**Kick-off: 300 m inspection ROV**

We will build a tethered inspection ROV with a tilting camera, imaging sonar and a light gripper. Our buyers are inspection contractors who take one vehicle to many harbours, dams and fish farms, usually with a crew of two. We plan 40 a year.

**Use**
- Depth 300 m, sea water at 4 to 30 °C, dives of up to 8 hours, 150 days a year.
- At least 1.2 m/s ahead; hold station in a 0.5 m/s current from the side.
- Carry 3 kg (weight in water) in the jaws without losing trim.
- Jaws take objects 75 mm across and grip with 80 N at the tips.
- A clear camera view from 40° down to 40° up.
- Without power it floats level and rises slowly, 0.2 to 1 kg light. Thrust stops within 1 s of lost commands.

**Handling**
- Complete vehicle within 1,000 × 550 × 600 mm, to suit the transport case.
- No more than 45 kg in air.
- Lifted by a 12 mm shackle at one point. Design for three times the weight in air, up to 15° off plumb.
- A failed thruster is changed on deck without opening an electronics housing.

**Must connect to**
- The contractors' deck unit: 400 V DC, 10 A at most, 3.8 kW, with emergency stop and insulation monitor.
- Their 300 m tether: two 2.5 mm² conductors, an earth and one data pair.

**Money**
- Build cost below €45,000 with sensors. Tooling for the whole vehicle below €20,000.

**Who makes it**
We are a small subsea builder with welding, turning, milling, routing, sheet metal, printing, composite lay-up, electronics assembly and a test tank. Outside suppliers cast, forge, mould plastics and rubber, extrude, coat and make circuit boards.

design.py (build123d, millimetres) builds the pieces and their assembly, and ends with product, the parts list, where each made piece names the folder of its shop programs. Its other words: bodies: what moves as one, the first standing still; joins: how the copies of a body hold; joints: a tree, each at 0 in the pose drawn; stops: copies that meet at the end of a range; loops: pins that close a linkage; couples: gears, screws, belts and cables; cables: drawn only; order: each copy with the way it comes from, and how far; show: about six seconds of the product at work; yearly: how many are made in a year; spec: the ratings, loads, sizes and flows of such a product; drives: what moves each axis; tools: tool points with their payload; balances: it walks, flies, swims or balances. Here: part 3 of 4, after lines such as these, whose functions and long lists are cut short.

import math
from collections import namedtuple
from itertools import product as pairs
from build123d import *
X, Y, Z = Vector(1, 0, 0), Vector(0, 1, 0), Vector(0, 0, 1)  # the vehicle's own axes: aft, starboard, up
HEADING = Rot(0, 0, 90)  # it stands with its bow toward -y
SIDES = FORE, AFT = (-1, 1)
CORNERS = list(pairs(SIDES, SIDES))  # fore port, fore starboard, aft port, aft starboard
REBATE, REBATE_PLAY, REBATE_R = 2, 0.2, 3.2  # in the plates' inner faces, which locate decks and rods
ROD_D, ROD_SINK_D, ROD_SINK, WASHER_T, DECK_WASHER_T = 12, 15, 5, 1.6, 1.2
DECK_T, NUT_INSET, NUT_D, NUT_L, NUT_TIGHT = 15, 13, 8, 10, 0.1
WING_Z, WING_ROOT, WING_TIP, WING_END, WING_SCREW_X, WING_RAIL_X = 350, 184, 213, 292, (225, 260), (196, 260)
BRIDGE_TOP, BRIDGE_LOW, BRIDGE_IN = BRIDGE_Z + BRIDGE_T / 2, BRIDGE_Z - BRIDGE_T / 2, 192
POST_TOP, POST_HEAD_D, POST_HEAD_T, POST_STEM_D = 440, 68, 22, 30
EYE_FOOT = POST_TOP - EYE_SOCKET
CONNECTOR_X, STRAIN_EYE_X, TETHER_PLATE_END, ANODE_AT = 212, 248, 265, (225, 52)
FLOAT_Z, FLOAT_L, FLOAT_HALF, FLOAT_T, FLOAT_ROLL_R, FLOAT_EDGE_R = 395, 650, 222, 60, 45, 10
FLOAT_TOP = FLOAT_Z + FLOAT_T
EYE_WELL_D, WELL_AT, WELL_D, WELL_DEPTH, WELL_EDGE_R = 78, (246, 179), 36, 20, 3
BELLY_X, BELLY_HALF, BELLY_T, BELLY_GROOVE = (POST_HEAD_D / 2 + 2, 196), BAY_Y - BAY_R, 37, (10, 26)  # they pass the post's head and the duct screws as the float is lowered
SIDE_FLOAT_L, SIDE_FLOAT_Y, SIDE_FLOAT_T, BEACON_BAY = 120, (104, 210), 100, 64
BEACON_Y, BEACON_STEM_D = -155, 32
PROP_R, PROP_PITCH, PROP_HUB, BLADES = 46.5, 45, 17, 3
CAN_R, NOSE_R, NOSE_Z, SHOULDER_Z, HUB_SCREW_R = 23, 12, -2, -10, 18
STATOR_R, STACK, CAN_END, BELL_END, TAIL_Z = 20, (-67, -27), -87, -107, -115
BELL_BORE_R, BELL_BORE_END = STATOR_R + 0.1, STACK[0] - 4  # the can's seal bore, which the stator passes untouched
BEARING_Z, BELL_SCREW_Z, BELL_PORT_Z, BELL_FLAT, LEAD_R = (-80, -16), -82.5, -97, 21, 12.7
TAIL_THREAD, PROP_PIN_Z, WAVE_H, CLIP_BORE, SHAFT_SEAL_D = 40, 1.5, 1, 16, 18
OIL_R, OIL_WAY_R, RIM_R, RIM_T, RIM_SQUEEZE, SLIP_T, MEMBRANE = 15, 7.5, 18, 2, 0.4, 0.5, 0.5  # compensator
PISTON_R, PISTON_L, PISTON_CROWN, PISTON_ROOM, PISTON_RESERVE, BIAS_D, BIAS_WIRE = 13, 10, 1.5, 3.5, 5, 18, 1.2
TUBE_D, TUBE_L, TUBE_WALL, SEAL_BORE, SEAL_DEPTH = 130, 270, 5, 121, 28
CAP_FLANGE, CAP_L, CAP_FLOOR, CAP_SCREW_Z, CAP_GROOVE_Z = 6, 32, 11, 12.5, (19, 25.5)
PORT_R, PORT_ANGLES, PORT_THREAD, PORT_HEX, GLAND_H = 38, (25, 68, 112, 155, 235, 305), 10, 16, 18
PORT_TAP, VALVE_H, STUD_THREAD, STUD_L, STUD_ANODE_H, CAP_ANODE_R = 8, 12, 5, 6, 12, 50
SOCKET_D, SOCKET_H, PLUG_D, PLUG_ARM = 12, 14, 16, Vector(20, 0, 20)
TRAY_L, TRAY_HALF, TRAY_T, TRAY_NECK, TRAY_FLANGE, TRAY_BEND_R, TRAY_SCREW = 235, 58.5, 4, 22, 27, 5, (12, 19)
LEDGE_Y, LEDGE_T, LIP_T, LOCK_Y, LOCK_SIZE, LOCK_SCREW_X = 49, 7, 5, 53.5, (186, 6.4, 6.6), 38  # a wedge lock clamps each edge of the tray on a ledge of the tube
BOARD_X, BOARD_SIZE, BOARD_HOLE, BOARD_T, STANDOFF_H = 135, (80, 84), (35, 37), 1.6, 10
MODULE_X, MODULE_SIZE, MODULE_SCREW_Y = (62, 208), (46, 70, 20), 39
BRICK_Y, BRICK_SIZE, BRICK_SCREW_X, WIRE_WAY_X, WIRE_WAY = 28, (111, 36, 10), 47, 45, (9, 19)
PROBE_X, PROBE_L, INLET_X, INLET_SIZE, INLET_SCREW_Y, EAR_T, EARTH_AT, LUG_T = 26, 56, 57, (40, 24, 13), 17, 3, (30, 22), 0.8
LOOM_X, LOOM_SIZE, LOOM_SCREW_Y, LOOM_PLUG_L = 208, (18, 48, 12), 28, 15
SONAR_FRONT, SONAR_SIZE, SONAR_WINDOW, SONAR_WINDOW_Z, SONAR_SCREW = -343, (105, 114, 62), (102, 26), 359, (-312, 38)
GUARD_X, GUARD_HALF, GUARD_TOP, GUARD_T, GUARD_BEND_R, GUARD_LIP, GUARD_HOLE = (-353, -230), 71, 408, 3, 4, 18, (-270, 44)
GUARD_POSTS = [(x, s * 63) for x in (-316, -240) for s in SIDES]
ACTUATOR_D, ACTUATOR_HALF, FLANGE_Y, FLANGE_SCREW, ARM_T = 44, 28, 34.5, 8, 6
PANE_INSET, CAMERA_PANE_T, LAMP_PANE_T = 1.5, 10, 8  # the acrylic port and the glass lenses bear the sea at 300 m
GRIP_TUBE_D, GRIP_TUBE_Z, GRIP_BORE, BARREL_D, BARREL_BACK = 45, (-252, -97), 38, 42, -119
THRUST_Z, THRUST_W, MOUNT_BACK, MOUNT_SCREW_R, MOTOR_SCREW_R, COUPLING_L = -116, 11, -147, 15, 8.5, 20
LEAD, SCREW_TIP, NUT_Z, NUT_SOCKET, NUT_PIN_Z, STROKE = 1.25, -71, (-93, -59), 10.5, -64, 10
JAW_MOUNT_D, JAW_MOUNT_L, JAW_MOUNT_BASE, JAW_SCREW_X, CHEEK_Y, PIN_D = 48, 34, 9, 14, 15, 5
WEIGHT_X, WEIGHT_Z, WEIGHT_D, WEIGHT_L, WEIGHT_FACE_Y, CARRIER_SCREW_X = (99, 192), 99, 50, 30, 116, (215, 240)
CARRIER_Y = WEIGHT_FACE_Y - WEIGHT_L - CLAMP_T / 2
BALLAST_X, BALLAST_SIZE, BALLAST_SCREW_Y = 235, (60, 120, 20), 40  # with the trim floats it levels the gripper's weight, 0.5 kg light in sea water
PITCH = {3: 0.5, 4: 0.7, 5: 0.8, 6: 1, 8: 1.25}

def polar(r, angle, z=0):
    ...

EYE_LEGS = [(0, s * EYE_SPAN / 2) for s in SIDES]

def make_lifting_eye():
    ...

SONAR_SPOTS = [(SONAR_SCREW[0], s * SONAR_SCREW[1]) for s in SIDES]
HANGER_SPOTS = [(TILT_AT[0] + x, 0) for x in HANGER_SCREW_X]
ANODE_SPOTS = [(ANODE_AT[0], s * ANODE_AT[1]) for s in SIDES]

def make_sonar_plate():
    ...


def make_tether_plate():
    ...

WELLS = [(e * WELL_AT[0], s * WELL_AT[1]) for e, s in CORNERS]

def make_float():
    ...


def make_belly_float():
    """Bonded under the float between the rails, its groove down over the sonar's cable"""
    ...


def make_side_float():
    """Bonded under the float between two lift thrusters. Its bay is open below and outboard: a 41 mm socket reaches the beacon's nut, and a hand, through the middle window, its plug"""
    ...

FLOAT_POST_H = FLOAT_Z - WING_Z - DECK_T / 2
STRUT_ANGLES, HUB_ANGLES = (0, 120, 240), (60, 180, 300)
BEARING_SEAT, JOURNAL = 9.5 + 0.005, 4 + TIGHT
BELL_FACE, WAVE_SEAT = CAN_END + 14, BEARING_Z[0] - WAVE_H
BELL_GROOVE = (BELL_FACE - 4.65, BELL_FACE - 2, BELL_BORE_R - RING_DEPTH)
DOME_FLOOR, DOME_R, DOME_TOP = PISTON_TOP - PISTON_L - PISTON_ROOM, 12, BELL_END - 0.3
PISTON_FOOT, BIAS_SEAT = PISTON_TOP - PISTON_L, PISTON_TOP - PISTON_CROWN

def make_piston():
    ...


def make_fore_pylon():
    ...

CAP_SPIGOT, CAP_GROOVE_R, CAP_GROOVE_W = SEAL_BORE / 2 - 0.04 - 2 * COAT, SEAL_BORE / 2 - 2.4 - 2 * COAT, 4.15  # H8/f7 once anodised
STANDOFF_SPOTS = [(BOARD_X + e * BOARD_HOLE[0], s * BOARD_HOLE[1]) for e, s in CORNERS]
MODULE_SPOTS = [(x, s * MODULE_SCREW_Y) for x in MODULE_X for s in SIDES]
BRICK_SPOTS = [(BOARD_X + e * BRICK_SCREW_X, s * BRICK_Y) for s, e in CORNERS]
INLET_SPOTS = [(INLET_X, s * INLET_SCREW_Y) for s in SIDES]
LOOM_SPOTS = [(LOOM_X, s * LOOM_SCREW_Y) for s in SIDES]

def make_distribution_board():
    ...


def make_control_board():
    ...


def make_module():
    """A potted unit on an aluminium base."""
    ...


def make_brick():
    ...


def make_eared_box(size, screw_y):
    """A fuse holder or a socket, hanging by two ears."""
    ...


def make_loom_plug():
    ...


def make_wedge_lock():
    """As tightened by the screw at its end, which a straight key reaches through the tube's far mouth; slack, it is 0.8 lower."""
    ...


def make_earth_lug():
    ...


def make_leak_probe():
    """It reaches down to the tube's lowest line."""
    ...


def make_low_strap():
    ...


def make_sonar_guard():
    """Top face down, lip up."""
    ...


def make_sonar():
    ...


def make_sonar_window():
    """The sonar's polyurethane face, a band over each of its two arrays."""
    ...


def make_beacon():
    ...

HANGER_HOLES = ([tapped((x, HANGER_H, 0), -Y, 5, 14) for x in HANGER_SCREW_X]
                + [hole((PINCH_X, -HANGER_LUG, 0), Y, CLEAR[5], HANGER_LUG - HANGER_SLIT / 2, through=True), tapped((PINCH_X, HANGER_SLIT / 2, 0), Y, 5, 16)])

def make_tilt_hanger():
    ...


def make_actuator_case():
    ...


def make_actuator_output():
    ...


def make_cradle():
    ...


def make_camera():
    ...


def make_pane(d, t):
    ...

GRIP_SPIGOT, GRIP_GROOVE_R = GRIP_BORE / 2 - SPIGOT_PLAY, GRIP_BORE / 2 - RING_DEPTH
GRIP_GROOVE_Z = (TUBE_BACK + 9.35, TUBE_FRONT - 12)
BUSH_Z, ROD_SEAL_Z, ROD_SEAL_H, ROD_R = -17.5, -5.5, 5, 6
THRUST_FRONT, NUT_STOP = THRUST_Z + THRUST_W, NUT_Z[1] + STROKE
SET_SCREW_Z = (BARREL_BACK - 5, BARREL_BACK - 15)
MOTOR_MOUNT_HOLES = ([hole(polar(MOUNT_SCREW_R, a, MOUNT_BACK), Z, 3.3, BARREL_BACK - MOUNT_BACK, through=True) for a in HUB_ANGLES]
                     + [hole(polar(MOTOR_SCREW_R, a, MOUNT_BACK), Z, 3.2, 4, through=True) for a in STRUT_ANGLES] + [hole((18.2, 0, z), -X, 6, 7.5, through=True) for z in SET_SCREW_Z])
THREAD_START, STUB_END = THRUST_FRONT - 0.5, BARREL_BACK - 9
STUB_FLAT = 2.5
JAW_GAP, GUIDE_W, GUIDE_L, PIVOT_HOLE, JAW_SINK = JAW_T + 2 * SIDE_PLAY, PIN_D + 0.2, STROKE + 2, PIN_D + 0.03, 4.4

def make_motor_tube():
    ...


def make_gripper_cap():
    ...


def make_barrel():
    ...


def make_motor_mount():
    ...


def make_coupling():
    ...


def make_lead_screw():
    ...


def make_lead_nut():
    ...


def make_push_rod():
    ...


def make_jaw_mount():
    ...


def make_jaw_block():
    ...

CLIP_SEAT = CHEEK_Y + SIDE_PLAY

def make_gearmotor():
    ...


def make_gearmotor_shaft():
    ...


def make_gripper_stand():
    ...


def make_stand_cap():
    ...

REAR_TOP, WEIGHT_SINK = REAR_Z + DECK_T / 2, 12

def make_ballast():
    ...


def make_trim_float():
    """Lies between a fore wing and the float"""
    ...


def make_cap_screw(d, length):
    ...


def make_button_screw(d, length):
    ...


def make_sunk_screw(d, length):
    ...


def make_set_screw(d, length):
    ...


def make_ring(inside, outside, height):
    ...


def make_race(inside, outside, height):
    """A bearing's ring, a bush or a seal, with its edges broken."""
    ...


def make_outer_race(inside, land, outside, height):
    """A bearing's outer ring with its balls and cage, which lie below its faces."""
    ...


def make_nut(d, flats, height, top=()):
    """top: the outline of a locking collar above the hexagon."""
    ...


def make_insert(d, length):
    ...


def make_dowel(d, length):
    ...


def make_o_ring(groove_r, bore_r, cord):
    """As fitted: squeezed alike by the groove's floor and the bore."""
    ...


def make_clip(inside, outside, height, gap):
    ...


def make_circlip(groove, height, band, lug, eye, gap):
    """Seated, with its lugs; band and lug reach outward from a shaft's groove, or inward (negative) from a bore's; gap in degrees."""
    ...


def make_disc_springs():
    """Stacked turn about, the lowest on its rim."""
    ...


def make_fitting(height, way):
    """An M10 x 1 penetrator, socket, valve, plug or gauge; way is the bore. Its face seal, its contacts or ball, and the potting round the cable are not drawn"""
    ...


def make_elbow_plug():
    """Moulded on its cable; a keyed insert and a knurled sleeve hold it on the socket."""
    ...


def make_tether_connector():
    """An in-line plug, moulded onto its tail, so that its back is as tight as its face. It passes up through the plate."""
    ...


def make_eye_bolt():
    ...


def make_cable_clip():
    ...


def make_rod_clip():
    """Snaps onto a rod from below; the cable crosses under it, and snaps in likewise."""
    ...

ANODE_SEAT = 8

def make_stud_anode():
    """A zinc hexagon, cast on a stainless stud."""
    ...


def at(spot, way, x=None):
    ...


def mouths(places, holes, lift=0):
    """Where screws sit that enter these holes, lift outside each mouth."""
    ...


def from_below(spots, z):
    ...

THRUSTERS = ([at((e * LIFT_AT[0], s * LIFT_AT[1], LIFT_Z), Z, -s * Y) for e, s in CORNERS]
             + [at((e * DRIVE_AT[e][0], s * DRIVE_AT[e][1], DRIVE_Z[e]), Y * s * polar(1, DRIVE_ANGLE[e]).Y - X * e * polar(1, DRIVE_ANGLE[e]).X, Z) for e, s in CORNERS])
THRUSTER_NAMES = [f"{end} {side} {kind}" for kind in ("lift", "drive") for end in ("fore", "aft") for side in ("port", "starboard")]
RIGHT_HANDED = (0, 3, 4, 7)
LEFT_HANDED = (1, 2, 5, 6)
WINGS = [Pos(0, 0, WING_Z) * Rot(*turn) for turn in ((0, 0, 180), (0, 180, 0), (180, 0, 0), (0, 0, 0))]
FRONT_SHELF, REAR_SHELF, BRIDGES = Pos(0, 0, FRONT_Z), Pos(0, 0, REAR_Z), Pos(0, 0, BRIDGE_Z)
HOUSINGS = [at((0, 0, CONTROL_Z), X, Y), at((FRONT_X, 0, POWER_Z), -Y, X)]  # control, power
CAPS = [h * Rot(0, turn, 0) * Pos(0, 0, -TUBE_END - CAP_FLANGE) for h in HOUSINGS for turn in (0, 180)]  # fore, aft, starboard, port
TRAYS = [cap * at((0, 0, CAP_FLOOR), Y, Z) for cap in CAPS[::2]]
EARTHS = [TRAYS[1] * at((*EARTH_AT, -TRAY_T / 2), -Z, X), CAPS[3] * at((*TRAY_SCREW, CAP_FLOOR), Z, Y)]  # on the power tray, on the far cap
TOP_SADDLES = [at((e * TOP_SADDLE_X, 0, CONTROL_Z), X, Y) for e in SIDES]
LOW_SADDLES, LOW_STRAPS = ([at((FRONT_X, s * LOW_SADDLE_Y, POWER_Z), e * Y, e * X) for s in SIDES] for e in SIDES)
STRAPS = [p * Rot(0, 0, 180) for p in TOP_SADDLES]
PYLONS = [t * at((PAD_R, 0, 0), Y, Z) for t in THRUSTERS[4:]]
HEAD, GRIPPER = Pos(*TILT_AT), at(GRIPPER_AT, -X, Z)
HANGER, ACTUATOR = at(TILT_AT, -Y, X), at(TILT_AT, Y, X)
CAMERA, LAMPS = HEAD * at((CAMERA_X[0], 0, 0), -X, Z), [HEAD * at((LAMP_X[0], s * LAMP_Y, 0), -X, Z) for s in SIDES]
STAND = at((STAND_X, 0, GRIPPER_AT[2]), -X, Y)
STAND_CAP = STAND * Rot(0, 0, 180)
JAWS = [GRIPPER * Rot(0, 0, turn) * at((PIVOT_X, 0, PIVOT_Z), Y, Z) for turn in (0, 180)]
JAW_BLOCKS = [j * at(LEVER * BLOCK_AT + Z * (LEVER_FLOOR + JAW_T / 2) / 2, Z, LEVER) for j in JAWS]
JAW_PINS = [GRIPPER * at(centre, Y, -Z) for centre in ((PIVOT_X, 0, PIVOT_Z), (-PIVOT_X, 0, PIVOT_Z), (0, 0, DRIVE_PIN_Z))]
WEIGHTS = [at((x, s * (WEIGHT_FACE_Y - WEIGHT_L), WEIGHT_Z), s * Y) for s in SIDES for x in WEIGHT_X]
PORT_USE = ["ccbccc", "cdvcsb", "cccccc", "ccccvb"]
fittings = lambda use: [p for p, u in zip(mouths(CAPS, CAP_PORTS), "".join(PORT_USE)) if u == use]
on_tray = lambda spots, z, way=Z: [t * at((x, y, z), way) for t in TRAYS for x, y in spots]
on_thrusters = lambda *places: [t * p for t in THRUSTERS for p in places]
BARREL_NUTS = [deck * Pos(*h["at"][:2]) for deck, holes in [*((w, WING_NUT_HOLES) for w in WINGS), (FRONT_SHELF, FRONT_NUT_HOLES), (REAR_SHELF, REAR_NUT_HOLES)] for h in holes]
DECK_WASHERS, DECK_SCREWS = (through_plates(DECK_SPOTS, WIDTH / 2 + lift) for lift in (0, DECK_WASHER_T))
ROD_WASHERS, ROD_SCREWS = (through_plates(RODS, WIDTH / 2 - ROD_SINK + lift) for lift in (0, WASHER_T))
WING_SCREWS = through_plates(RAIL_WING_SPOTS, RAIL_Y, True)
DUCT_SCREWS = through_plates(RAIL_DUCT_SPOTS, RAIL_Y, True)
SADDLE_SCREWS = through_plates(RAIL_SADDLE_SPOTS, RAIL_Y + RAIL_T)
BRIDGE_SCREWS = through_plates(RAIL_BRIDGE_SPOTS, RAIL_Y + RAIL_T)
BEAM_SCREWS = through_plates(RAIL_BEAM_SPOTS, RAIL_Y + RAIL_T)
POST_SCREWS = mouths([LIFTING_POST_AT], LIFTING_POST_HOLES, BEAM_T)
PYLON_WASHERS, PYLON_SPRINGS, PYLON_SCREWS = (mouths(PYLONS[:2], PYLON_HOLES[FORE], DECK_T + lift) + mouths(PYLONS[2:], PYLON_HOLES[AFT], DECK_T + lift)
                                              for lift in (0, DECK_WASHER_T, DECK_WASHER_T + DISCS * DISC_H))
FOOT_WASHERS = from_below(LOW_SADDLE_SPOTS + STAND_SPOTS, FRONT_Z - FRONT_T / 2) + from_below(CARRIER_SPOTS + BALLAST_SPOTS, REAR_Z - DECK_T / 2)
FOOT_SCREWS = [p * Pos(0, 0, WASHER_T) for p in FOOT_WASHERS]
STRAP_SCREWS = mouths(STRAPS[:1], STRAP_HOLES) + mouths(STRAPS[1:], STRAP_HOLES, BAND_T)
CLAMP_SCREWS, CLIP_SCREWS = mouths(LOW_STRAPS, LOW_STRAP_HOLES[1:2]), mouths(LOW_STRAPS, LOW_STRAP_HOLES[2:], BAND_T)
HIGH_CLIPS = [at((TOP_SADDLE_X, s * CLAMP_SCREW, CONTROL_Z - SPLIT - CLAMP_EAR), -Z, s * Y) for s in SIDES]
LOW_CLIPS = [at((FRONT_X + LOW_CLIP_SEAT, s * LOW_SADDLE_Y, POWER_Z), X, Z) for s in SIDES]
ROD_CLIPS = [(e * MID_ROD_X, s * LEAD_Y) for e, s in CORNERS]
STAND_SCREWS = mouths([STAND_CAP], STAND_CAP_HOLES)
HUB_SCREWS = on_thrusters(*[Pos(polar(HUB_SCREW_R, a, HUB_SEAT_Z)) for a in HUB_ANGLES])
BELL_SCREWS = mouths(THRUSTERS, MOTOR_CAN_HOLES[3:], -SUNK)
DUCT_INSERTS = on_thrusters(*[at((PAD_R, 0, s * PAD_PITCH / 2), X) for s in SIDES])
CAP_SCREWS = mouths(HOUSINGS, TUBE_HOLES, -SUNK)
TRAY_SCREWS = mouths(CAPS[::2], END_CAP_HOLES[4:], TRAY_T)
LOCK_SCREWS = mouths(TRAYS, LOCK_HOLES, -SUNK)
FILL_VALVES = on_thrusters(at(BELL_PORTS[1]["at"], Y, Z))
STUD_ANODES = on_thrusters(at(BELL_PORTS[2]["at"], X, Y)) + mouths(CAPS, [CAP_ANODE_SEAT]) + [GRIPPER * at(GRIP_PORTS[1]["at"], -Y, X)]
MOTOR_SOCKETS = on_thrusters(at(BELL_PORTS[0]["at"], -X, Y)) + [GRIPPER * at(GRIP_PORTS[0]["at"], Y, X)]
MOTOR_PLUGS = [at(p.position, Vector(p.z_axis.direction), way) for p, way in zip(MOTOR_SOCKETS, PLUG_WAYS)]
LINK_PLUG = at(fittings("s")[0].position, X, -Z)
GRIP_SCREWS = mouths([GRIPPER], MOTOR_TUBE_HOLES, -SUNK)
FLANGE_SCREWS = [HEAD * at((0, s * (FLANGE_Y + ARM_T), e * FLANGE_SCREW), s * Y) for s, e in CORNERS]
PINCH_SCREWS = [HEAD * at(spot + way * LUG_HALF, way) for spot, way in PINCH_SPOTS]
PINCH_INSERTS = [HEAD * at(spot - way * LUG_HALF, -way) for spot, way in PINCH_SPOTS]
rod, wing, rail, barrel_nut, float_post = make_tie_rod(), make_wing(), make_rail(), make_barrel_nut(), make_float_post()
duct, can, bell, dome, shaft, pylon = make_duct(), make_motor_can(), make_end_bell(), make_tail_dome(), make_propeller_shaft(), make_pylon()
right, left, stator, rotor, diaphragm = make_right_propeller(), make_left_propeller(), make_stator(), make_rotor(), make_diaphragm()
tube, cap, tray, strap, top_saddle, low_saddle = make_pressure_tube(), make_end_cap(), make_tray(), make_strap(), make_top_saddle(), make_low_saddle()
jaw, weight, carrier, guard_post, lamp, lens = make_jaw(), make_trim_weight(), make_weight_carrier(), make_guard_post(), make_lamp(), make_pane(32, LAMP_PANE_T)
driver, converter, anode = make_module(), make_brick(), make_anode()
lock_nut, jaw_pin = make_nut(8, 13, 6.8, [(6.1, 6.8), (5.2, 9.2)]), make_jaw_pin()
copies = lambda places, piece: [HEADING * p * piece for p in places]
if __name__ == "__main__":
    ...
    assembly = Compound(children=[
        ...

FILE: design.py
        HEADING * Pos(0, 0, EYE_FOOT) * make_lifting_eye(),  # Lifting eye-1
        HEADING * BRIDGES * make_sonar_plate(),  # Sonar plate-1
        HEADING * BRIDGES * make_tether_plate(),  # Tether plate-1
        HEADING * Pos(0, 0, FLOAT_Z) * make_float(),  # Float-1
        *copies([at((e * sum(BELLY_X) / 2, 0, FLOAT_Z), -Z, X) for e in SIDES], make_belly_float()),  # Belly float
        *copies([Pos(0, 0, FLOAT_Z - SIDE_FLOAT_T / 2) * Rot(0, 0, turn) for turn in (180, 0)], make_side_float()),  # Side float
        *[HEADING * Pos(x, y, FLOAT_Z - FLOAT_POST_H) * float_post for x, y in WELLS],  # Float post
        *copies(BARREL_NUTS, barrel_nut),  # Barrel nut
        *copies(DECK_WASHERS, make_ring(5.3, 15, DECK_WASHER_T)),  # Deck washer
        *copies(DECK_SCREWS, make_button_screw(5, 30)),  # Deck screw
        *copies(ROD_WASHERS, make_ring(6.4, 12, WASHER_T)),  # Rod washer
        *copies(ROD_SCREWS, make_button_screw(6, 20)),  # Rod screw
        *copies(WING_SCREWS, make_button_screw(5, 25)),  # Wing screw
        *copies(DUCT_SCREWS, make_button_screw(5, 12)),  # Duct screw
        *copies(SADDLE_SCREWS, make_button_screw(5, 16)),  # Saddle screw
        *copies(BRIDGE_SCREWS, make_button_screw(4, 16)),  # Bridge screw
        *copies(BEAM_SCREWS, make_cap_screw(6, 16)),  # Beam screw
        *copies(POST_SCREWS, make_cap_screw(6, 30)),  # Post screw
        *copies(from_below(EYE_LEGS, POST_TOP - POST_HEAD_T), make_cap_screw(6, 16)),  # Eye screw
        *copies(from_below(WELLS, WING_Z - DECK_T / 2), make_ring(8.4, 16, WASHER_T)),  # Float post washer
        *copies(from_below(WELLS, WING_Z - DECK_T / 2 - WASHER_T), make_cap_screw(8, 35)),  # Float post screw
        *copies([Pos(x, y, FLOAT_TOP - WELL_DEPTH) for x, y in WELLS], make_ring(8.4, 30, 1.5)),  # Float washer
        *copies([Pos(x, y, FLOAT_TOP - WELL_DEPTH + 1.5) for x, y in WELLS], make_button_screw(8, 20)),  # Float screw
        *copies(FOOT_WASHERS, make_ring(6.4, 12, WASHER_T)),  # Foot washer
        *copies(FOOT_SCREWS, make_button_screw(6, 35)),  # Foot screw
        HEADING * Pos(CONNECTOR_X, 0, BRIDGE_LOW) * make_tether_connector(),  # Tether connector-1
        HEADING * Pos(CONNECTOR_X, 0, BRIDGE_TOP) * make_nut(16, 22, 5),  # Connector nut-1
        HEADING * Pos(STRAIN_EYE_X, 0, BRIDGE_TOP) * make_eye_bolt(),  # Strain eye-1
        *copies(from_below(ANODE_SPOTS, BRIDGE_LOW), anode),  # Anode
        *copies(from_below(ANODE_SPOTS, BRIDGE_LOW - ANODE_SEAT), make_cap_screw(5, 16)),  # Anode screw
        *copies(THRUSTERS, duct),  # Duct
        *copies(THRUSTERS, can),  # Motor can
        *copies(THRUSTERS, bell),  # End bell
        *copies(THRUSTERS, dome),  # Tail dome
        *copies(THRUSTERS, shaft),  # Propeller shaft
        *[HEADING * THRUSTERS[k] * right for k in RIGHT_HANDED],  # Right propeller
        *[HEADING * THRUSTERS[k] * left for k in LEFT_HANDED],  # Left propeller
        *copies(THRUSTERS, stator),  # Stator
        *copies(THRUSTERS, rotor),  # Rotor
        *copies(THRUSTERS, diaphragm),  # Diaphragm
        *copies(on_thrusters(Pos(0, 0, TAIL_Z)), make_ring(2 * OIL_R + 0.4, 2 * RIM_R, SLIP_T)),  # Slip washer
        *copies(THRUSTERS, make_piston()),  # Piston
        *copies(on_thrusters(Pos(0, 0, DOME_FLOOR)), make_ring(BIAS_D - 2 * BIAS_WIRE, BIAS_D, BIAS_SEAT - DOME_FLOOR)),  # Bias spring
        *copies(on_thrusters(*[Pos(0, 0, z) for z in BEARING_Z]), make_race(8, 11.5, 6)),  # Shaft bearing inner
        *copies(on_thrusters(*[Pos(0, 0, z) for z in BEARING_Z]), make_outer_race(11.6, 16, 19, 6)),  # Shaft bearing outer
        *copies(on_thrusters(Pos(0, 0, BEARING_Z[1] - 1)), make_circlip(20, 1, -2.2, -4.1, 2, 36)),  # Can circlip
        *copies(on_thrusters(Pos(0, 0, BEARING_Z[1] + 6)), make_circlip(7.6, 0.8, 1.5, 3.2, 1.2, 14)),  # Shaft circlip
        *copies(on_thrusters(Pos(0, 0, WAVE_SEAT)), make_ring(15, 2 * BEARING_SEAT + 0.04, WAVE_H)),  # Wave washer
        *copies(on_thrusters(Pos(0, 0, NOSE_Z - 5)), make_race(7.6, SHAFT_SEAL_D + 0.2, 5)),  # Shaft seal
        *copies(on_thrusters(Pos(0, 0, sum(BELL_GROOVE[:2]) / 2)), make_o_ring(BELL_GROOVE[2], BELL_BORE_R, 2)),  # Bell O-ring
        *copies(on_thrusters(at((0, -8, PROP_PIN_Z), Y)), make_dowel(3, 16)),  # Propeller pin
        *copies(on_thrusters(Pos(0, 0, PROP_HUB)), make_nut(6, 10, 5.2, [(4.7, 5.2), (4, 7)])),  # Propeller nut
        *copies(HUB_SCREWS, make_cap_screw(3, 10)),  # Hub screw
        *copies(BELL_SCREWS, make_sunk_screw(3, 8)),  # Bell screw
        *copies(DUCT_INSERTS, make_insert(5, 8)),  # Duct insert
        *copies(FILL_VALVES, make_fitting(VALVE_H, 0)),  # Fill valve
        *copies(PYLONS[:2], make_fore_pylon()),  # Fore pylon
        *copies(PYLONS[2:], pylon),  # Pylon
        *copies(PYLON_WASHERS, make_ring(5.3, 15, DECK_WASHER_T)),  # Pylon washer
        *copies(PYLON_SPRINGS, make_disc_springs()),  # Pylon spring
        *copies(PYLON_SCREWS[:4], make_cap_screw(5, 45)),  # Fore pylon screw
        *copies(PYLON_SCREWS[4:], make_cap_screw(5, 90)),  # Pylon screw
        *copies(HOUSINGS, tube),  # Pressure tube
        *copies(CAPS, cap),  # End cap

        *copies([c * Pos(0, 0, z + CAP_GROOVE_W / 2) for c in CAPS for z in CAP_GROOVE_Z], make_o_ring(CAP_GROOVE_R, SEAL_BORE / 2, 3)),  # Cap O-ring
        *copies(CAP_SCREWS, make_sunk_screw(4, 12)),  # Cap screw
        *copies(fittings("c"), make_fitting(GLAND_H, 6.2)),  # Penetrator
        *copies(STUD_ANODES, make_stud_anode()),  # Stud anode
        *copies(MOTOR_SOCKETS, make_fitting(SOCKET_H, 6.2)),  # Motor socket
        *copies(MOTOR_PLUGS, make_elbow_plug()),  # Motor plug
        *copies(fittings("s"), make_fitting(SOCKET_H, 6.2)),  # Link socket
        HEADING * LINK_PLUG * make_elbow_plug(),  # Link plug-1
        *copies(fittings("b"), make_fitting(8, 0)),  # Blank plug
        *copies(fittings("v"), make_fitting(14, 0)),  # Vent plug
        *copies(fittings("d"), make_fitting(12, 0)),  # Depth gauge
        *copies(TRAYS, tray),  # Tray
        *copies(TRAY_SCREWS, make_cap_screw(4, 10)),  # Tray screw
        *copies([t * Pos(BOARD_X, s * LOCK_Y, TRAY_T / 2) for t in TRAYS for s in SIDES], make_wedge_lock()),  # Wedge lock
        *copies(LOCK_SCREWS, make_sunk_screw(3, 8)),  # Lock screw
        *copies([t * Pos(LOOM_X, 0, -TRAY_T / 2) for t in TRAYS], make_eared_box(LOOM_SIZE, LOOM_SCREW_Y)),  # Loom socket
        *copies(on_tray(LOOM_SPOTS, -TRAY_T / 2 - EAR_T, -Z), make_cap_screw(3, 6)),  # Loom screw
        *copies([t * Pos(LOOM_X + LOOM_SIZE[0] / 2, 0, -(TRAY_T + LOOM_SIZE[2]) / 2) for t in TRAYS], make_loom_plug()),  # Loom plug
        *copies([t * Pos(PROBE_X, 0, -TRAY_T / 2) for t in TRAYS], make_leak_probe()),  # Leak probe
        HEADING * TRAYS[1] * Pos(INLET_X, 0, -TRAY_T / 2) * make_eared_box(INLET_SIZE, INLET_SCREW_Y),  # Inlet fuses-1
        *copies([TRAYS[1] * at((x, y, -TRAY_T / 2 - EAR_T), -Z) for x, y in INLET_SPOTS], make_cap_screw(3, 6)),  # Inlet screw
        *copies(EARTHS, make_earth_lug()),  # Earth lug
        *copies([p * Pos(0, 0, LUG_T) for p in EARTHS], make_cap_screw(4, 6)),  # Earth screw
        *copies(on_tray(STANDOFF_SPOTS, -TRAY_T / 2), make_ring(3, 4.2, STANDOFF_H)),  # Standoff
        HEADING * TRAYS[0] * Pos(BOARD_X, 0, STANDOFF_H - TRAY_T / 2) * make_control_board(),  # Control board-1
        HEADING * TRAYS[1] * Pos(BOARD_X, 0, STANDOFF_H - TRAY_T / 2) * make_distribution_board(),  # Distribution board-1
        *copies(on_tray(STANDOFF_SPOTS, STANDOFF_H - TRAY_T / 2 + BOARD_T), make_cap_screw(3, 6)),  # Board screw
        HEADING * TRAYS[0] * Pos(MODULE_X[0], 0, TRAY_T / 2) * make_module(),  # Computer-1
        HEADING * TRAYS[0] * Pos(MODULE_X[1], 0, TRAY_T / 2) * make_module(),  # Tether modem-1
        *[HEADING * TRAYS[1] * Pos(x, 0, TRAY_T / 2) * driver for x in MODULE_X],  # Thruster driver
        HEADING * TRAYS[0] * Pos(BOARD_X, -BRICK_Y, -TRAY_T / 2) * make_brick(),  # Payload regulator-1
        HEADING * TRAYS[0] * Pos(BOARD_X, BRICK_Y, -TRAY_T / 2) * make_brick(),  # Logic regulator-1
        *[HEADING * TRAYS[1] * Pos(BOARD_X, s * BRICK_Y, -TRAY_T / 2) * converter for s in SIDES],  # Bus converter
        *copies(on_tray(MODULE_SPOTS, TRAY_T / 2 + 4), make_cap_screw(3, 8)),  # Module screw
        *copies(on_tray(BRICK_SPOTS, -TRAY_T / 2 - BRICK_SIZE[2], -Z), make_cap_screw(3, 14)),  # Converter screw
        *copies(TOP_SADDLES, top_saddle),  # Top saddle
        *copies(LOW_SADDLES, low_saddle),  # Low saddle
        *copies(LOW_STRAPS, make_low_strap()),  # Low strap
        *copies(CLAMP_SCREWS, make_cap_screw(5, 25)),  # Clamp screw
        *copies(STRAPS, strap),  # Strap
        *copies(HIGH_CLIPS + LOW_CLIPS, make_cable_clip()),  # Cable clip
        *copies(CLIP_SCREWS, make_cap_screw(5, 12)),  # Clip screw
        *copies([Pos(x, y, WING_Z) for x, y in ROD_CLIPS], make_rod_clip()),  # Rod clip
        *copies(STRAP_SCREWS, make_cap_screw(5, 25)),  # Strap screw
        HEADING * Pos(0, 0, BRIDGE_TOP) * make_sonar(),  # Sonar-1
        HEADING * at((SONAR_FRONT, 0, SONAR_WINDOW_Z), -X, Y) * make_sonar_window(),  # Sonar window-1
        *copies(from_below(SONAR_SPOTS, BRIDGE_LOW), make_button_screw(5, 16)),  # Sonar screw
        *[HEADING * Pos(x, y, BRIDGE_TOP) * guard_post for x, y in GUARD_POSTS],  # Guard post
        *copies(from_below(GUARD_POSTS, BRIDGE_LOW), make_button_screw(4, 16)),  # Guard post screw
        HEADING * at((0, 0, GUARD_TOP), -Z, X) * make_sonar_guard(),  # Sonar guard-1
        *copies([Pos(x, y, GUARD_TOP) for x, y in GUARD_POSTS], make_button_screw(4, 12)),  # Guard screw
        HEADING * Pos(0, BEACON_Y, FLOAT_TOP) * make_beacon(),  # Beacon-1
        HEADING * at((0, BEACON_Y, FLOAT_Z), -Z) * make_nut(BEACON_STEM_D, 41, 7),  # Beacon nut-1
        HEADING * HANGER * make_tilt_hanger(),  # Tilt hanger-1
        *copies([Pos(x, y, BRIDGE_TOP) for x, y in HANGER_SPOTS], make_cap_screw(5, 20)),  # Hanger screw
        *copies(mouths([HANGER], HANGER_HOLES[2:3]), make_cap_screw(5, 30)),  # Hanger pinch screw
        HEADING * ACTUATOR * make_actuator_case(),  # Tilt actuator-1
        HEADING * ACTUATOR * make_actuator_output(),  # Tilt output-1
        HEADING * HEAD * make_cradle(),  # Cradle-1
        *copies(FLANGE_SCREWS, make_button_screw(4, 12)),  # Flange screw
        *copies(PINCH_INSERTS, make_insert(4, 6)),  # Cradle insert
        *copies(PINCH_SCREWS, make_cap_screw(4, 16)),  # Cradle screw
        HEADING * CAMERA * make_camera(),  # Camera-1
        HEADING * CAMERA * make_pane(40, CAMERA_PANE_T),  # Camera port-1
        *copies(LAMPS, lamp),  # Lamp
        *copies(LAMPS, lens),  # Lamp lens
        HEADING * STAND * make_gripper_stand(),  # Gripper stand-1
        HEADING * STAND_CAP * make_stand_cap(),  # Stand cap-1
        *copies(STAND_SCREWS, make_cap_screw(5, 30)),  # Stand screw
        HEADING * GRIPPER * make_motor_tube(),  # Motor tube-1
        HEADING * GRIPPER * make_gripper_cap(),  # Gripper cap-1
        HEADING * GRIPPER * make_barrel(),  # Barrel-1
        *copies([GRIPPER * Pos(0, 0, z + 2.65 / 2) for z in GRIP_GROOVE_Z], make_o_ring(GRIP_GROOVE_R, GRIP_BORE / 2, 2)),  # Gripper O-ring
        *copies(GRIP_SCREWS, make_sunk_screw(3, 8)),  # Gripper screw
        HEADING * GRIPPER * make_motor_mount(),  # Motor mount-1
        *copies(mouths([GRIPPER], MOTOR_MOUNT_HOLES[:3]), make_cap_screw(3, 35)),  # Mount screw
        HEADING * GRIPPER * Pos(0, 0, MOUNT_BACK) * make_gearmotor(),  # Gearmotor-1
        HEADING * GRIPPER * Pos(0, 0, MOUNT_BACK) * make_gearmotor_shaft(),  # Gearmotor shaft-1
        *copies([GRIPPER * Pos(polar(MOTOR_SCREW_R, a, MOUNT_BACK + 4)) for a in STRUT_ANGLES], make_cap_screw(3, 8)),  # Gearmotor screw
        HEADING * GRIPPER * make_coupling(),  # Coupling-1
        *copies([GRIPPER * at((STUB_FLAT + 4, 0, z), X) for z in SET_SCREW_Z], make_set_screw(4, 4)),  # Coupling screw
        HEADING * GRIPPER * make_lead_screw(),  # Lead screw-1
        HEADING * GRIPPER * Pos(0, 0, THRUST_Z) * make_race(8, 13.4, THRUST_W),  # Thrust bearing inner-1
        HEADING * GRIPPER * Pos(0, 0, THRUST_Z) * make_race(13.5, 22, THRUST_W),  # Thrust bearing outer-1
        HEADING * GRIPPER * Pos(0, 0, THRUST_FRONT) * lock_nut,  # Bearing nut-1
        HEADING * GRIPPER * Pos(0, 0, THRUST_Z - 1) * make_circlip(23, 1, -2.5, -4.2, 2, 36),  # Bearing circlip-1
        HEADING * GRIPPER * make_lead_nut(),  # Lead nut-1
        HEADING * GRIPPER * make_push_rod(),  # Push rod-1
        HEADING * GRIPPER * at((0, -8, NUT_PIN_Z), Y) * make_dowel(3, 16),  # Nut pin-1
        HEADING * GRIPPER * Pos(0, 0, BUSH_Z) * make_race(12.03, 14.04, ROD_SEAL_Z - BUSH_Z),  # Rod bush-1
        HEADING * GRIPPER * Pos(0, 0, ROD_SEAL_Z) * make_race(11.2, 18.4, ROD_SEAL_H),  # Rod seal-1
        HEADING * GRIPPER * make_jaw_mount(),  # Jaw mount-1
        *copies([GRIPPER * Pos(s * JAW_SCREW_X, 0, JAW_MOUNT_BASE - JAW_SINK) for s in SIDES], make_cap_screw(4, 12)),  # Jaw mount screw
        *copies(JAWS, jaw),  # Jaw
        *copies(JAW_BLOCKS, make_jaw_block()),  # Jaw block
        *copies(JAW_PINS[:2], jaw_pin),  # Pivot pin
        HEADING * JAW_PINS[2] * jaw_pin,  # Drive pin-1
        *copies([p * Rot(turn, 0, 0) * Pos(0, 0, CLIP_SEAT) for p in JAW_PINS for turn in (0, 180)], make_clip(4, 9, 0.7, 3.4)),  # Pin clip
        *[HEADING * at((0, s * CARRIER_Y, 0), -Y, X) * carrier for s in SIDES],  # Weight carrier
        *copies(WEIGHTS, weight),  # Trim weight
        *copies([w * Pos(0, 0, WEIGHT_L - WEIGHT_SINK) for w in WEIGHTS], make_cap_screw(8, 35)),  # Weight screw
        HEADING * Pos(BALLAST_X, 0, REAR_TOP) * make_ballast(),  # Ballast-1
        *copies([Pos(0, 0, (DECK_T + FLOAT_POST_H) / 2) * w for w in WINGS[:2]], make_trim_float()),  # Trim float
    ])


# ================================================================ pieces
ALLOY, SHEET, STEEL, ACETAL = "aluminium 6061-T6", "aluminium 5052-H32", "stainless steel 316", "acetal (POM)"
FOAM = "foam"
BLACK, ANODISED, RED, BRIGHT = "#17181a plastic", "#1b1c1e anodised aluminium", "#b01820 anodised aluminium", "stainless steel"
SONAR, CAMERA_UNIT, LAMP_UNIT = "multibeam imaging sonar 24 V 25 W, 300 m", "subsea HD camera 12 V 3 W, 300 m", "subsea LED lamp 24 V 20 W, 300 m"
MOTOR = "frameless brushless motor 40 x 40, 48 V 360 W, 0.6 N m at 4800 rpm"
GEARMOTOR = "brushed DC gear motor 24 mm, 24 V 22 W, 0.9 N m at 150 rpm"
THRUST_BEARING = "double-row angular contact ball bearing 30/8-2RS, 8 x 22 x 11"
LOOM_UNIT = "latching connector pair, 24 poles, 13 A, panel socket and free plug"
TILT_UNIT = "subsea worm rotary actuator with absolute encoder, 24 V 8 W, 2 N m, 300 m"


def thread(male, d, pitch, start, end):
    return {"male": male, "d": d, "pitch": pitch, "from": list(start), "to": list(end)}


def along_z(male, d, pitch, z0, z1):
    return [thread(male, d, pitch, (0, 0, z0), (0, 0, z1))]


def made(name, material, finish, **more):
    return {name: {"folder": name.lower().replace(" ", "_"), "material": material, "finish": finish, **more}}


def unit(name, bought, finish, grams, material=None, **more):
    return {name: {"bought": bought, "finish": finish, "grams": grams, **({"material": material} if material else {}), **more}}


FASTENERS = {
    "Deck screw": "ISO7380 M5x30", "Rod screw": "ISO7380 M6x20", "Rod washer": "ISO7089 M6", "Wing screw": "ISO7380 M5x25", "Duct screw": "ISO7380 M5x12", "Saddle screw": "ISO7380 M5x16",
    "Bridge screw": "ISO7380 M4x16", "Beam screw": "ISO4762 M6x16", "Post screw": "ISO4762 M6x30", "Eye screw": "ISO4762 M6x16",
    "Float post screw": "ISO4762 M8x35", "Float post washer": "ISO7089 M8", "Float screw": "ISO7380 M8x20", "Foot screw": "ISO7380 M6x35", "Foot washer": "ISO7089 M6", "Anode screw": "ISO4762 M5x16",
    "Propeller pin": "ISO2338 3x16", "Propeller nut": "ISO7040 M6", "Hub screw": "ISO4762 M3x10", "Bell screw": "ISO10642 M3x8", "Duct insert": "INSERT M5x8", "Fore pylon screw": "ISO4762 M5x45", "Pylon screw": "ISO4762 M5x90",
    "Lock screw": "ISO10642 M3x8", "Loom screw": "ISO4762 M3x6", "Clamp screw": "ISO4762 M5x25", "Clip screw": "ISO4762 M5x12",
    "Cap screw": "ISO10642 M4x12", "Tray screw": "ISO4762 M4x10", "Inlet screw": "ISO4762 M3x6", "Earth screw": "ISO4762 M4x6", "Standoff": "STANDOFF M3x10", "Board screw": "ISO4762 M3x6", "Module screw": "ISO4762 M3x8", "Converter screw": "ISO4762 M3x14",
    "Strap screw": "ISO4762 M5x25", "Sonar screw": "ISO7380 M5x16", "Guard post screw": "ISO7380 M4x16", "Guard screw": "ISO7380 M4x12", "Hanger screw": "ISO4762 M5x20",
    "Hanger pinch screw": "ISO4762 M5x30", "Flange screw": "ISO7380 M4x12", "Cradle insert": "INSERT M4x6", "Cradle screw": "ISO4762 M4x16", "Stand screw": "ISO4762 M5x30",
    "Gripper screw": "ISO10642 M3x8", "Mount screw": "ISO4762 M3x35", "Gearmotor screw": "ISO4762 M3x8", "Coupling screw": "ISO4026 M4x4", "Bearing nut": "ISO7040 M8", "Nut pin": "ISO2338 3x16",
    "Jaw mount screw": "ISO4762 M4x12", "Pin clip": "DIN6799 4", "Weight screw": "ISO4762 M8x35",
    "Shaft bearing inner": "BEARING 698", "Shaft bearing outer": "BEARING 698",
}
DARK_SCREWS = ("Rod screw", "Rod washer", "Weight screw")
PORT_THREADS = along_z(True, PORT_THREAD, 1, 0, -6)
SOCKET_THREADS, SLEEVE_THREADS = PORT_THREADS + along_z(True, SOCKET_D, 1, SOCKET_H, 6.5), along_z(False, SOCKET_D, 1, 7, SOCKET_H)
HARD_GRADES = {"Pin clip": "stainless spring steel 301", "Shaft bearing inner": "bearing steel 100Cr6", "Shaft bearing outer": "bearing steel 100Cr6"}  # the bearings run in oil
PIECES = {name: {"bought": size, "material": HARD_GRADES.get(name, STEEL), "finish": "blackened steel" if name in DARK_SCREWS else BRIGHT} for name, size in FASTENERS.items()}
for entry in [
    *(made(n, "HDPE", "#25282a plastic") for n in ("Port plate", "Starboard plate", "Fore wing", "Wing", "Front shelf", "Rear shelf")),
    *(made(n, ACETAL, BLACK) for n in ("Float post", "Fore pylon", "Pylon", "Top saddle", "Low saddle", "Low strap", "Strap", "Tilt hanger", "Gripper stand", "Stand cap", "Weight carrier", "Piston")),
    *(made(n, "PA12", BLACK) for n in ("Right propeller", "Left propeller", "Cradle")), made("Duct", "PBT-GF30", BLACK),
    *(made(n, ALLOY, ANODISED) for n in ("Tie rod", "Lifting beam", "Lifting post", "Motor can", "Pressure tube", "End cap", "Guard post", "Motor tube", "Gripper cap", "Barrel", "Jaw")),
    *(made(n, SHEET, ANODISED) for n in ("Rail", "Sonar plate", "Tether plate")), made("Sonar guard", SHEET, "#3c3f43 anodised aluminium"),
    *(made(n, STEEL, BRIGHT) for n in ("Propeller shaft", "Coupling", "Push rod")),
    *(made(n, "FR4", "green plastic") for n in ("Control board", "Distribution board")),
    made("Float", FOAM, "#f26a36 paint"), made("Lifting eye", STEEL, "blackened steel"), made("Trim weight", STEEL, "blackened steel"),
    *(made(n, FOAM, BLACK) for n in ("Trim float", "Belly float", "Side float")), made("Ballast", STEEL, "blackened steel"),
    made("Tray", SHEET, "aluminium"), made("Motor mount", ALLOY, "aluminium"), made("Jaw mount", ALLOY, "#19c3cf anodised aluminium"),
    made("End bell", ALLOY, ANODISED, threads=along_z(True, TAIL_THREAD, 1, TAIL_Z, BELL_END - 2)),
    made("Tail dome", ACETAL, BLACK, threads=along_z(False, TAIL_THREAD, 1, DOME_TOP, TAIL_Z + 2)),
    made("Lead screw", STEEL, BRIGHT, threads=along_z(True, 8, LEAD, SCREW_TIP, THREAD_START)),
    made("Lead nut", "phosphor bronze", "bronze", threads=along_z(False, 8, LEAD, NUT_Z[0], NUT_Z[1] - NUT_SOCKET)),
    made("Jaw block", "phosphor bronze", "bronze"),
    *(unit(n, "large washer ISO 7093 5.3 x 15 x 1.2, A4", "blackened steel", 1.5, STEEL) for n in ("Deck washer", "Pylon washer")),
    unit("Pylon spring", "set of three disc springs 15 x 5.2 x 0.7 in series, free height 3.6, 620 N at 2.55", BRIGHT, 2.5, "stainless spring steel 301"),
    unit("Barrel nut", "barrel nut M5, 8 x 10, A4", BRIGHT, 2.7, STEEL, threads=[thread(False, 5, 0.8, (0, -NUT_D / 2, 0), (0, NUT_D / 2, 0))]),
    unit("Float washer", "penny washer 8.4 x 30 x 1.5, A4", BRIGHT, 8, STEEL),
    unit("Tether connector", "wet-mate in-line inlet plug moulded on its tail, M16 x 1.5 shell, two poles, earth and data pair, 600 V 10 A, 300 m", "black rubber", 70, STEEL,
         threads=along_z(True, 16, 1.5, 20, 0)),
    unit("Connector nut", "lock nut M16 x 1.5, A4", BRIGHT, 5, STEEL, threads=along_z(False, 16, 1.5, 0, 5)),
    unit("Strain eye", "eye bolt DIN 580 M8, A4", BRIGHT, 50, STEEL, threads=along_z(True, 8, 1.25, 0, -13)),
    unit("Anode", "zinc disc anode 40 x 14", "zinc", 100, "zinc"),
    unit("Stator", MOTOR, "copper", 250), unit("Rotor", MOTOR, "dark grey paint", 82),
    unit("Diaphragm", "rolling diaphragm, bore 30, piston 26, rim 36 x 2, NBR", "black rubber", 2, "rubber NBR"),
    unit("Slip washer", "PTFE washer 30.4 x 36 x 0.5", "white plastic", 0.3, "PTFE"),
    unit("Bias spring", "compression spring 18 x 1.2, free length 25, 4 active coils, 0.95 N/mm, A4", BRIGHT, 3, STEEL),
    unit("Wave washer", "overlap-type bearing preload wave spring, clings in a 19 bore, free height 2, 25 N at 1", BRIGHT, 0.2, "stainless spring steel 301", flexible=True),
    unit("Can circlip", "internal circlip DIN 472 19 x 1", BRIGHT, 0.8, "stainless spring steel 301", flexible=True),
    unit("Shaft circlip", "external circlip DIN 471 8 x 0.8", BRIGHT, 0.2, "stainless spring steel 301", flexible=True),
    unit("Shaft seal", "rotary shaft lip seal 8 x 18 x 5, NBR", "black rubber", 2, "rubber NBR"),
    unit("Rod seal", "U-cup rod seal 12 x 18 x 5, NBR", "black rubber", 1, "rubber NBR"),
    {"Bell O-ring": {"bought": "ORING 36x2", "material": "rubber NBR"}, "Cap O-ring": {"bought": "ORING 115x3", "material": "rubber NBR"}, "Gripper O-ring": {"bought": "ORING 34x2", "material": "rubber NBR"}},
    unit("Penetrator", "potted cable penetrator M10 x 1 with face seal, 300 m", RED, 7, ALLOY, threads=PORT_THREADS),
    unit("Stud anode", "zinc anode, hexagon 16 x 12, cast on an A4 stud M5 x 6", "zinc", 19, "zinc", threads=along_z(True, STUD_THREAD, PITCH[STUD_THREAD], 0, -STUD_L)),
    unit("Fill valve", "oil fill valve M10 x 1 with face seal, ball check and sealing cap, 300 m", ANODISED, 7, ALLOY, threads=PORT_THREADS),
    unit("Motor socket", "subsea bulkhead socket M10 x 1 with face seal, keyed, 3 poles, 15 A, 300 m", RED, 9, ALLOY, threads=SOCKET_THREADS),
    unit("Motor plug", "moulded subsea elbow plug with locking sleeve, keyed, 3 poles, 15 A, 300 m", BLACK, 9, ACETAL, threads=SLEEVE_THREADS),
    unit("Link socket", "subsea bulkhead socket M10 x 1 with face seal, keyed, 8 poles, 5 A, 300 m", RED, 9, ALLOY, threads=SOCKET_THREADS),
    unit("Link plug", "moulded subsea elbow plug with locking sleeve, keyed, 8 poles, 5 A, 300 m", BLACK, 9, ACETAL, threads=SLEEVE_THREADS),
    unit("Blank plug", "blanking plug M10 x 1 with face seal", RED, 5, ALLOY, threads=PORT_THREADS),
    unit("Vent plug", "vacuum test and vent plug M10 x 1", RED, 6, ALLOY, threads=PORT_THREADS),
    unit("Depth gauge", "pressure and temperature sensor 50 bar, 5 V, M10 x 1", RED, 8, threads=PORT_THREADS),
    unit("Wedge lock", "five-wedge card retainer 186 x 6.4 x 6.6, 1800 N", ANODISED, 24, ALLOY, threads=[thread(False, 3, 0.5, (e * LOCK_SCREW_X, 0, 0), (e * LOCK_SCREW_X, 0, 5.5)) for e in SIDES]),
    unit("Loom socket", LOOM_UNIT, "white plastic", 12, "PA6 V0"), unit("Loom plug", LOOM_UNIT, "white plastic", 9, "PA6 V0"),
    unit("Leak probe", "leak probe 5 V, self-adhesive", "blue plastic", 2),
    unit("Inlet fuses", "covered twin fuse holder with two fuses 6.3 x 32, 6.3 A 500 V DC", "black plastic", 22), unit("Earth lug", "toothed ring terminal M4, 1.5 mm2", "brass", 1, "copper"),
    unit("Computer", "autopilot computer with inertial unit and compass, 12 V 10 W", "aluminium", 95),
    unit("Tether modem", "tether modem with network switch, 24 V 5 W", "aluminium", 85),
    unit("Thruster driver", "four-channel sensorless brushless driver, 48 V, 4 x 15 A, one supply input for each pair, with current fold-back input", "black plastic", 120),
    unit("Payload regulator", "DC-DC regulator 48 V to 24 V, 200 W", "aluminium", 110), unit("Logic regulator", "DC-DC regulator 48 V to 12 V, 60 W", "aluminium", 110),
    unit("Bus converter", "isolated regulated converter 300-420 V to 48 V, 1750 W, with load sharing and over-temperature cut-out", "aluminium", 140),
    unit("Sonar", SONAR, ANODISED, 950, threads=[thread(False, 5, 0.8, (x, y, 0), (x, y, 10)) for x, y in SONAR_SPOTS]), unit("Sonar window", SONAR, "#2f6fc0 plastic", 8),
    unit("Beacon", "acoustic positioning beacon 24 V 5 W with guard cage, 300 m", ANODISED, 230, threads=along_z(True, BEACON_STEM_D, 1.5, -50, -73)),
    unit("Beacon nut", "lock nut M32 x 1.5, polyamide", BLACK, 6, "PA6", threads=along_z(False, BEACON_STEM_D, 1.5, 0, 7)),
    unit("Tilt actuator", TILT_UNIT, ANODISED, 170),
    unit("Tilt output", TILT_UNIT, ANODISED, 45, threads=[thread(False, 4, 0.7, (0, e * FLANGE_SCREW, s * FLANGE_Y), (0, e * FLANGE_SCREW, s * (ACTUATOR_HALF + 0.1))) for e, s in CORNERS]),
    unit("Camera", CAMERA_UNIT, ANODISED, 180), unit("Camera port", CAMERA_UNIT, "clear", 15, "acrylic"),
    unit("Lamp", LAMP_UNIT, ANODISED, 96), unit("Lamp lens", LAMP_UNIT, "clear", 16, "glass"),
    unit("Gearmotor", GEARMOTOR, BRIGHT, 160, threads=[thread(False, 3, 0.5, polar(MOTOR_SCREW_R, a), polar(MOTOR_SCREW_R, a, -5)) for a in STRUT_ANGLES]), unit("Gearmotor shaft", GEARMOTOR, BRIGHT, 6),
    unit("Thrust bearing inner", THRUST_BEARING, BRIGHT, 7, "bearing steel 100Cr6"), unit("Thrust bearing outer", THRUST_BEARING, BRIGHT, 13, "bearing steel 100Cr6"),
    *(unit(n, "hinge pin 5 x 35 with two ring grooves, cold-drawn A4", BRIGHT, 5, STEEL) for n in ("Pivot pin", "Drive pin")),
    unit("Cable clip", "rubber-lined P-clip 14 mm, M5, A4", BRIGHT, 7, STEEL), unit("Rod clip", "cable clip for a 12 mm rod", BLACK, 2, ACETAL, flexible=True),
    unit("Bearing circlip", "internal circlip DIN 472 22 x 1", BRIGHT, 1, "stainless spring steel 301", flexible=True),
    unit("Rod bush", "polymer plain bearing bush 12 x 14 x 12", "#d8c878 plastic", 1, ACETAL),
]:
    PIECES.update(entry)


# ================================================================ bodies, joins and order of assembly
def of(name, k=0, each=1):
    """The copies of a piece in the k-th of several like units."""
    return [f"{name}-{k * each + i + 1}" for i in range(each)]


def spot(place, local=(0, 0, 0)):
    return (place * Pos(local)).position


def xyz(v):
    """A point or direction of the vehicle, as it stands."""
    return [round(c, 4) + 0 for c in spot(HEADING, v)]


def toward(place, local=Z):
    return spot(place, local) - place.position


def put(names, way=None, travel=0):
    return {"put": names, **({"from": xyz(way), "travel": travel} if travel else {})}


def put_by(names, *moves):
    return {"put": names, "path": [xyz(move) for move in moves]}


def drive_in(name, places, travel, picks=None):
    """Screws and fittings, each along its own axis; those that point alike share a step."""
    steps = {}
    for k in range(len(places)) if picks is None else picks:
        steps.setdefault(tuple(round(c, 4) for c in toward(places[k])), []).append(f"{name}-{k + 1}")
    return [put(names, way, travel) for way, names in steps.items()]


def with_washers(name, places, travel, picks):
    return drive_in(f"{name} washer", places, travel, picks) + drive_in(f"{name} screw", places, travel, picks)


def nth(k, each):
    return range(k * each, (k + 1) * each)


def group(name, steps, way, travel):
    return [{"group": name, "steps": steps}, put(["@" + name], way, travel)]


def propeller(k):
    return f"Right propeller-{RIGHT_HANDED.index(k) + 1}" if k in RIGHT_HANDED else f"Left propeller-{LEFT_HANDED.index(k) + 1}"


def thruster_steps(k):
    t, name = THRUSTERS[k], THRUSTER_NAMES[k]
    a = toward(t)
    bearing = lambda i: of("Shaft bearing inner", 2 * k + i) + of("Shaft bearing outer", 2 * k + i)
    # The front bearing is pushed in by its outer ring; while the shaft is pressed through it, a sleeve in the open nose bears its inner ring.
    return [put(of("Motor can", k)), put(bearing(1), -a, 80), put(of("Can circlip", k), -a, 80), put(of("Stator", k), -a, 75),
            *group(f"{name} spindle", [put(of("Propeller shaft", k)), put(of("Rotor", k), -a, 60), put(bearing(0), -a, 10)], -a, 115), put(of("Shaft circlip", k), a, 40),
            *group(f"{name} bell", [put(of("End bell", k)), put(of("Bell O-ring", k), a, 10), put(of("Wave washer", k), a, 12), *drive_in("Motor socket", MOTOR_SOCKETS, 12, [k]),
                                    *drive_in("Fill valve", FILL_VALVES, 12, [k])], -a, 20),
            *drive_in("Bell screw", BELL_SCREWS, 12, nth(k, 3)), put(of("Shaft seal", k), a, 35),
            *(put(of(piece, k), -a, 25) for piece in ("Diaphragm", "Slip washer", "Piston", "Bias spring", "Tail dome")), *drive_in("Stud anode", STUD_ANODES, 12, [k]),
            put(of("Propeller pin", k), toward(t, Y), 35),
            *group(f"{name} duct", [put(of("Duct", k)), *drive_in("Duct insert", DUCT_INSERTS, 12, nth(k, 2))], a, 60),
            *drive_in("Hub screw", HUB_SCREWS, 50, nth(k, 3)), put([propeller(k)], a, 35), put(of("Propeller nut", k), a, 20)]


def port_steps(c):
    """The fittings of cap c."""
    before, names = "".join(PORT_USE[:c]), of("Stud anode", len(THRUSTERS) + c)
    for use, name in (("c", "Penetrator"), ("s", "Link socket"), ("b", "Blank plug"), ("v", "Vent plug"), ("d", "Depth gauge")):
        names += [f"{name}-{before.count(use) + i + 1}" for i in range(PORT_USE[c].count(use))]
    return [put(of("End cap", c)), *(put([ring], toward(CAPS[c]), 20) for ring in of("Cap O-ring", c, 2)), put(names, -toward(CAPS[c]), 12)]


def housing_steps(k, name, board, modules, bricks, on_tray=(), in_cap=()):
    """Tray and near cap are wired on the bench. The far cap's leads end in one plug, which goes in at the tube's mouth while that cap stands off on their loops."""
    a = toward(HOUSINGS[k])
    tray = [put(of("Tray", k)), put(of("Standoff", k, 4), -Z, 14), put(of("Wedge lock", k, 2), Z, 10), put(of("Lock screw", k, 4), -Z, 12)]
    chassis = [*port_steps(2 * k), *group(f"{name} tray", tray, a, 30), *drive_in("Tray screw", TRAY_SCREWS, 240, nth(k, 2)),
               put(bricks, -Z, 70), put(of("Converter screw", k, 4), -Z, 70), put(modules, Z, 70), put(of("Module screw", k, 4), Z, 70), put([board], Z, 70), put(of("Board screw", k, 4), Z, 70),
               put(of("Leak probe", k) + of("Loom socket", k), -Z, 70), put(of("Loom screw", k, 2), -Z, 70), *(put(names, -Z, 30) for names in on_tray)]
    return [put(of("Pressure tube", k)), *group(f"{name} chassis", chassis, -a, 250), put(of("Loom plug", k), a, 55),
            *group(f"{name} far cap", [*port_steps(2 * k + 1), *(put(names, -a, 30) for names in in_cap)], a, 35), *drive_in("Cap screw", CAP_SCREWS, 18, nth(k, 8))]


WING_NAMES, PYLON_NAMES = of("Fore wing", 0, 2) + of("Wing", 0, 2), of("Fore pylon", 0, 2) + of("Pylon", 0, 2)

def wing_steps(k):
    e, s = CORNERS[k]
    return group(f"{THRUSTER_NAMES[k + 4]} wing", [
        put([WING_NAMES[k]]), put(of("Barrel nut", k, 4), toward(WINGS[k]), 20), put(of("Float post", k), Z, 10), put(of("Float post washer", k), -Z, 10), put(of("Float post screw", k), -Z, 40), put([PYLON_NAMES[k]], -Z, 10),
        *group(f"{THRUSTER_NAMES[k + 4]} thruster", thruster_steps(k + 4), -Z, 30), put(of("Pylon washer", k, 2), Z, 90), put(of("Pylon spring", k, 2), Z, 90),
        put(of("Fore pylon screw" if e == FORE else "Pylon screw", k % 2, 2), Z, 170), *[put(of("Trim float", k), Z, 90)] * (e == FORE)], s * Y, 100)


AHEAD = -X
GRIPPER_STEPS = [
    put(["Barrel-1"]), put(["Rod bush-1"], AHEAD, 22), put(["Rod seal-1"], AHEAD, 10), put(["Gripper O-ring-2"], -AHEAD, 18),
    *group("screw and rod", [put(["Lead screw-1"]), put(["Thrust bearing inner-1", "Thrust bearing outer-1"], AHEAD, 50), put(["Bearing nut-1"], AHEAD, 40), put(["Lead nut-1"], AHEAD, 26),
                             put(["Push rod-1"], AHEAD, 14), put(["Nut pin-1"], Y, 22)], -AHEAD, 150),
    put(["Bearing circlip-1"], -AHEAD, 16),
    *group("gripper drive", [put(["Motor mount-1"]), put(["Gearmotor-1", "Gearmotor shaft-1"], -AHEAD, 22), put(of("Gearmotor screw", 0, 3), AHEAD, 36),
                             put(["Coupling-1"], AHEAD, 24), put(["Coupling screw-2"], Z, 20)], -AHEAD, 14),
    put(of("Mount screw", 0, 3), -AHEAD, 115), put(["Coupling screw-1"], Z, 20), put(["Motor tube-1"], -AHEAD, 130),
    *group("gripper cap", [put(["Gripper cap-1"]), put(["Gripper O-ring-1"], AHEAD, 10), *drive_in("Motor socket", MOTOR_SOCKETS, 12, [len(MOTOR_SOCKETS) - 1]),
                           *drive_in("Stud anode", STUD_ANODES, 12, [len(STUD_ANODES) - 1])], -AHEAD, 20),
    *drive_in("Gripper screw", GRIP_SCREWS, 12), put(["Jaw mount-1"], AHEAD, 28), put(of("Jaw mount screw", 0, 2), AHEAD, 45),
    *(step for k, way in enumerate((Z, -Z)) for step in group(f"jaw {k + 1}", [put(of("Jaw", k)), put(of("Jaw block", k), toward(JAWS[k]), 10)], way, 45)),
    put(of("Pivot pin", 0, 2), -Y, 45), put(["Drive pin-1"], -Y, 50), put(of("Pin clip", 0, 6), AHEAD, 25)]
HEAD_STEPS = [
    put(["Tilt hanger-1"]), put(["Tilt actuator-1", "Tilt output-1"], Y, 50), put(["Hanger pinch screw-1"], -Z, 35),
    *group("cradle", [put(["Cradle-1"]), put(["Cradle insert-1"], Y, 85),
                      *(put_by(of("Cradle insert", k), toward(PINCH_INSERTS[k]) * 10, Z * 20) for k in (1, 2)),
                      put(["Camera-1", "Camera port-1"], X, 115), *drive_in("Cradle screw", PINCH_SCREWS, 95, [0])], AHEAD, 50),
    *drive_in("Flange screw", FLANGE_SCREWS, 65), *(put(of("Lamp", k) + of("Lamp lens", k), AHEAD, 95) for k in range(2)), *drive_in("Cradle screw", PINCH_SCREWS, 35, [1, 2])]
INTO_REBATE = -Y * (REBATE + 1), -Z * 220
# The side plates stay on for service. The float lifts off after four screws and the beacon's plug, a thruster after two screws and its plug.
# A housing comes out with its cables, which are unplugged at their far ends and taken from their clips: the control housing downward once its straps are off,
# the power housing aft and then down once the low straps are off. To open it: vent, lever off the far cap, pull the loom plug, slacken both wedge locks, lever out the near cap with its tray.
ORDER = [
    put(["Rail-2"]),
    *group("lifting gear", [put(["Lifting beam-1"]), *group("eye", [put(["Lifting post-1"]), put(["Lifting eye-1"], Z, 20), put(of("Eye screw", 0, 2), -Z, 60)], Z, 10),
                            *drive_in("Post screw", POST_SCREWS, 35)], -Y, 20),
    put(of("Top saddle", 0, 2), -Y, 20),
    *group("sonar plate", [put(["Sonar plate-1"]), put(of("Guard post", 0, 4), Z, 10), put(of("Guard post screw", 0, 4), -Z, 20)], -Y, 20),
    *group("tether plate", [put(["Tether plate-1"]), put(["Tether connector-1"], -Z, 50), put(["Connector nut-1"], Z, 40), put(["Strain eye-1"], Z, 40),
                            put(of("Anode", 0, 2), -Z, 30), put(of("Anode screw", 0, 2), -Z, 30)], -Y, 20),
    put(["Rail-1"], -Y, 20), *drive_in("Beam screw", BEAM_SCREWS, 20), *drive_in("Saddle screw", SADDLE_SCREWS, 20), *drive_in("Bridge screw", BRIDGE_SCREWS, 20),
    *group("control housing", housing_steps(0, "control", "Control board-1", ["Computer-1", "Tether modem-1"], ["Payload regulator-1", "Logic regulator-1"]), -Z, 80),
    put(of("Strap", 0, 2), -Z, 80), put(of("Cable clip", 0, 2), -Z, 30), *drive_in("Strap screw", STRAP_SCREWS, 90),
    *(step for k, (e, s) in enumerate(CORNERS) for step in group(f"{THRUSTER_NAMES[k]} thruster", thruster_steps(k), s * Y, 20)), *drive_in("Duct screw", DUCT_SCREWS, 20),
    *(step for k in range(4) for step in wing_steps(k)), *drive_in("Wing screw", WING_SCREWS, 30),
    put(["Sonar-1", "Sonar window-1"], Z, 100), put(of("Sonar screw", 0, 2), -Z, 30), put(["Sonar guard-1"], Z, 50), put(of("Guard screw", 0, 4), Z, 40),
    *group("camera head", HEAD_STEPS, -Z, 140), put(of("Hanger screw", 0, 2), Z, 120),
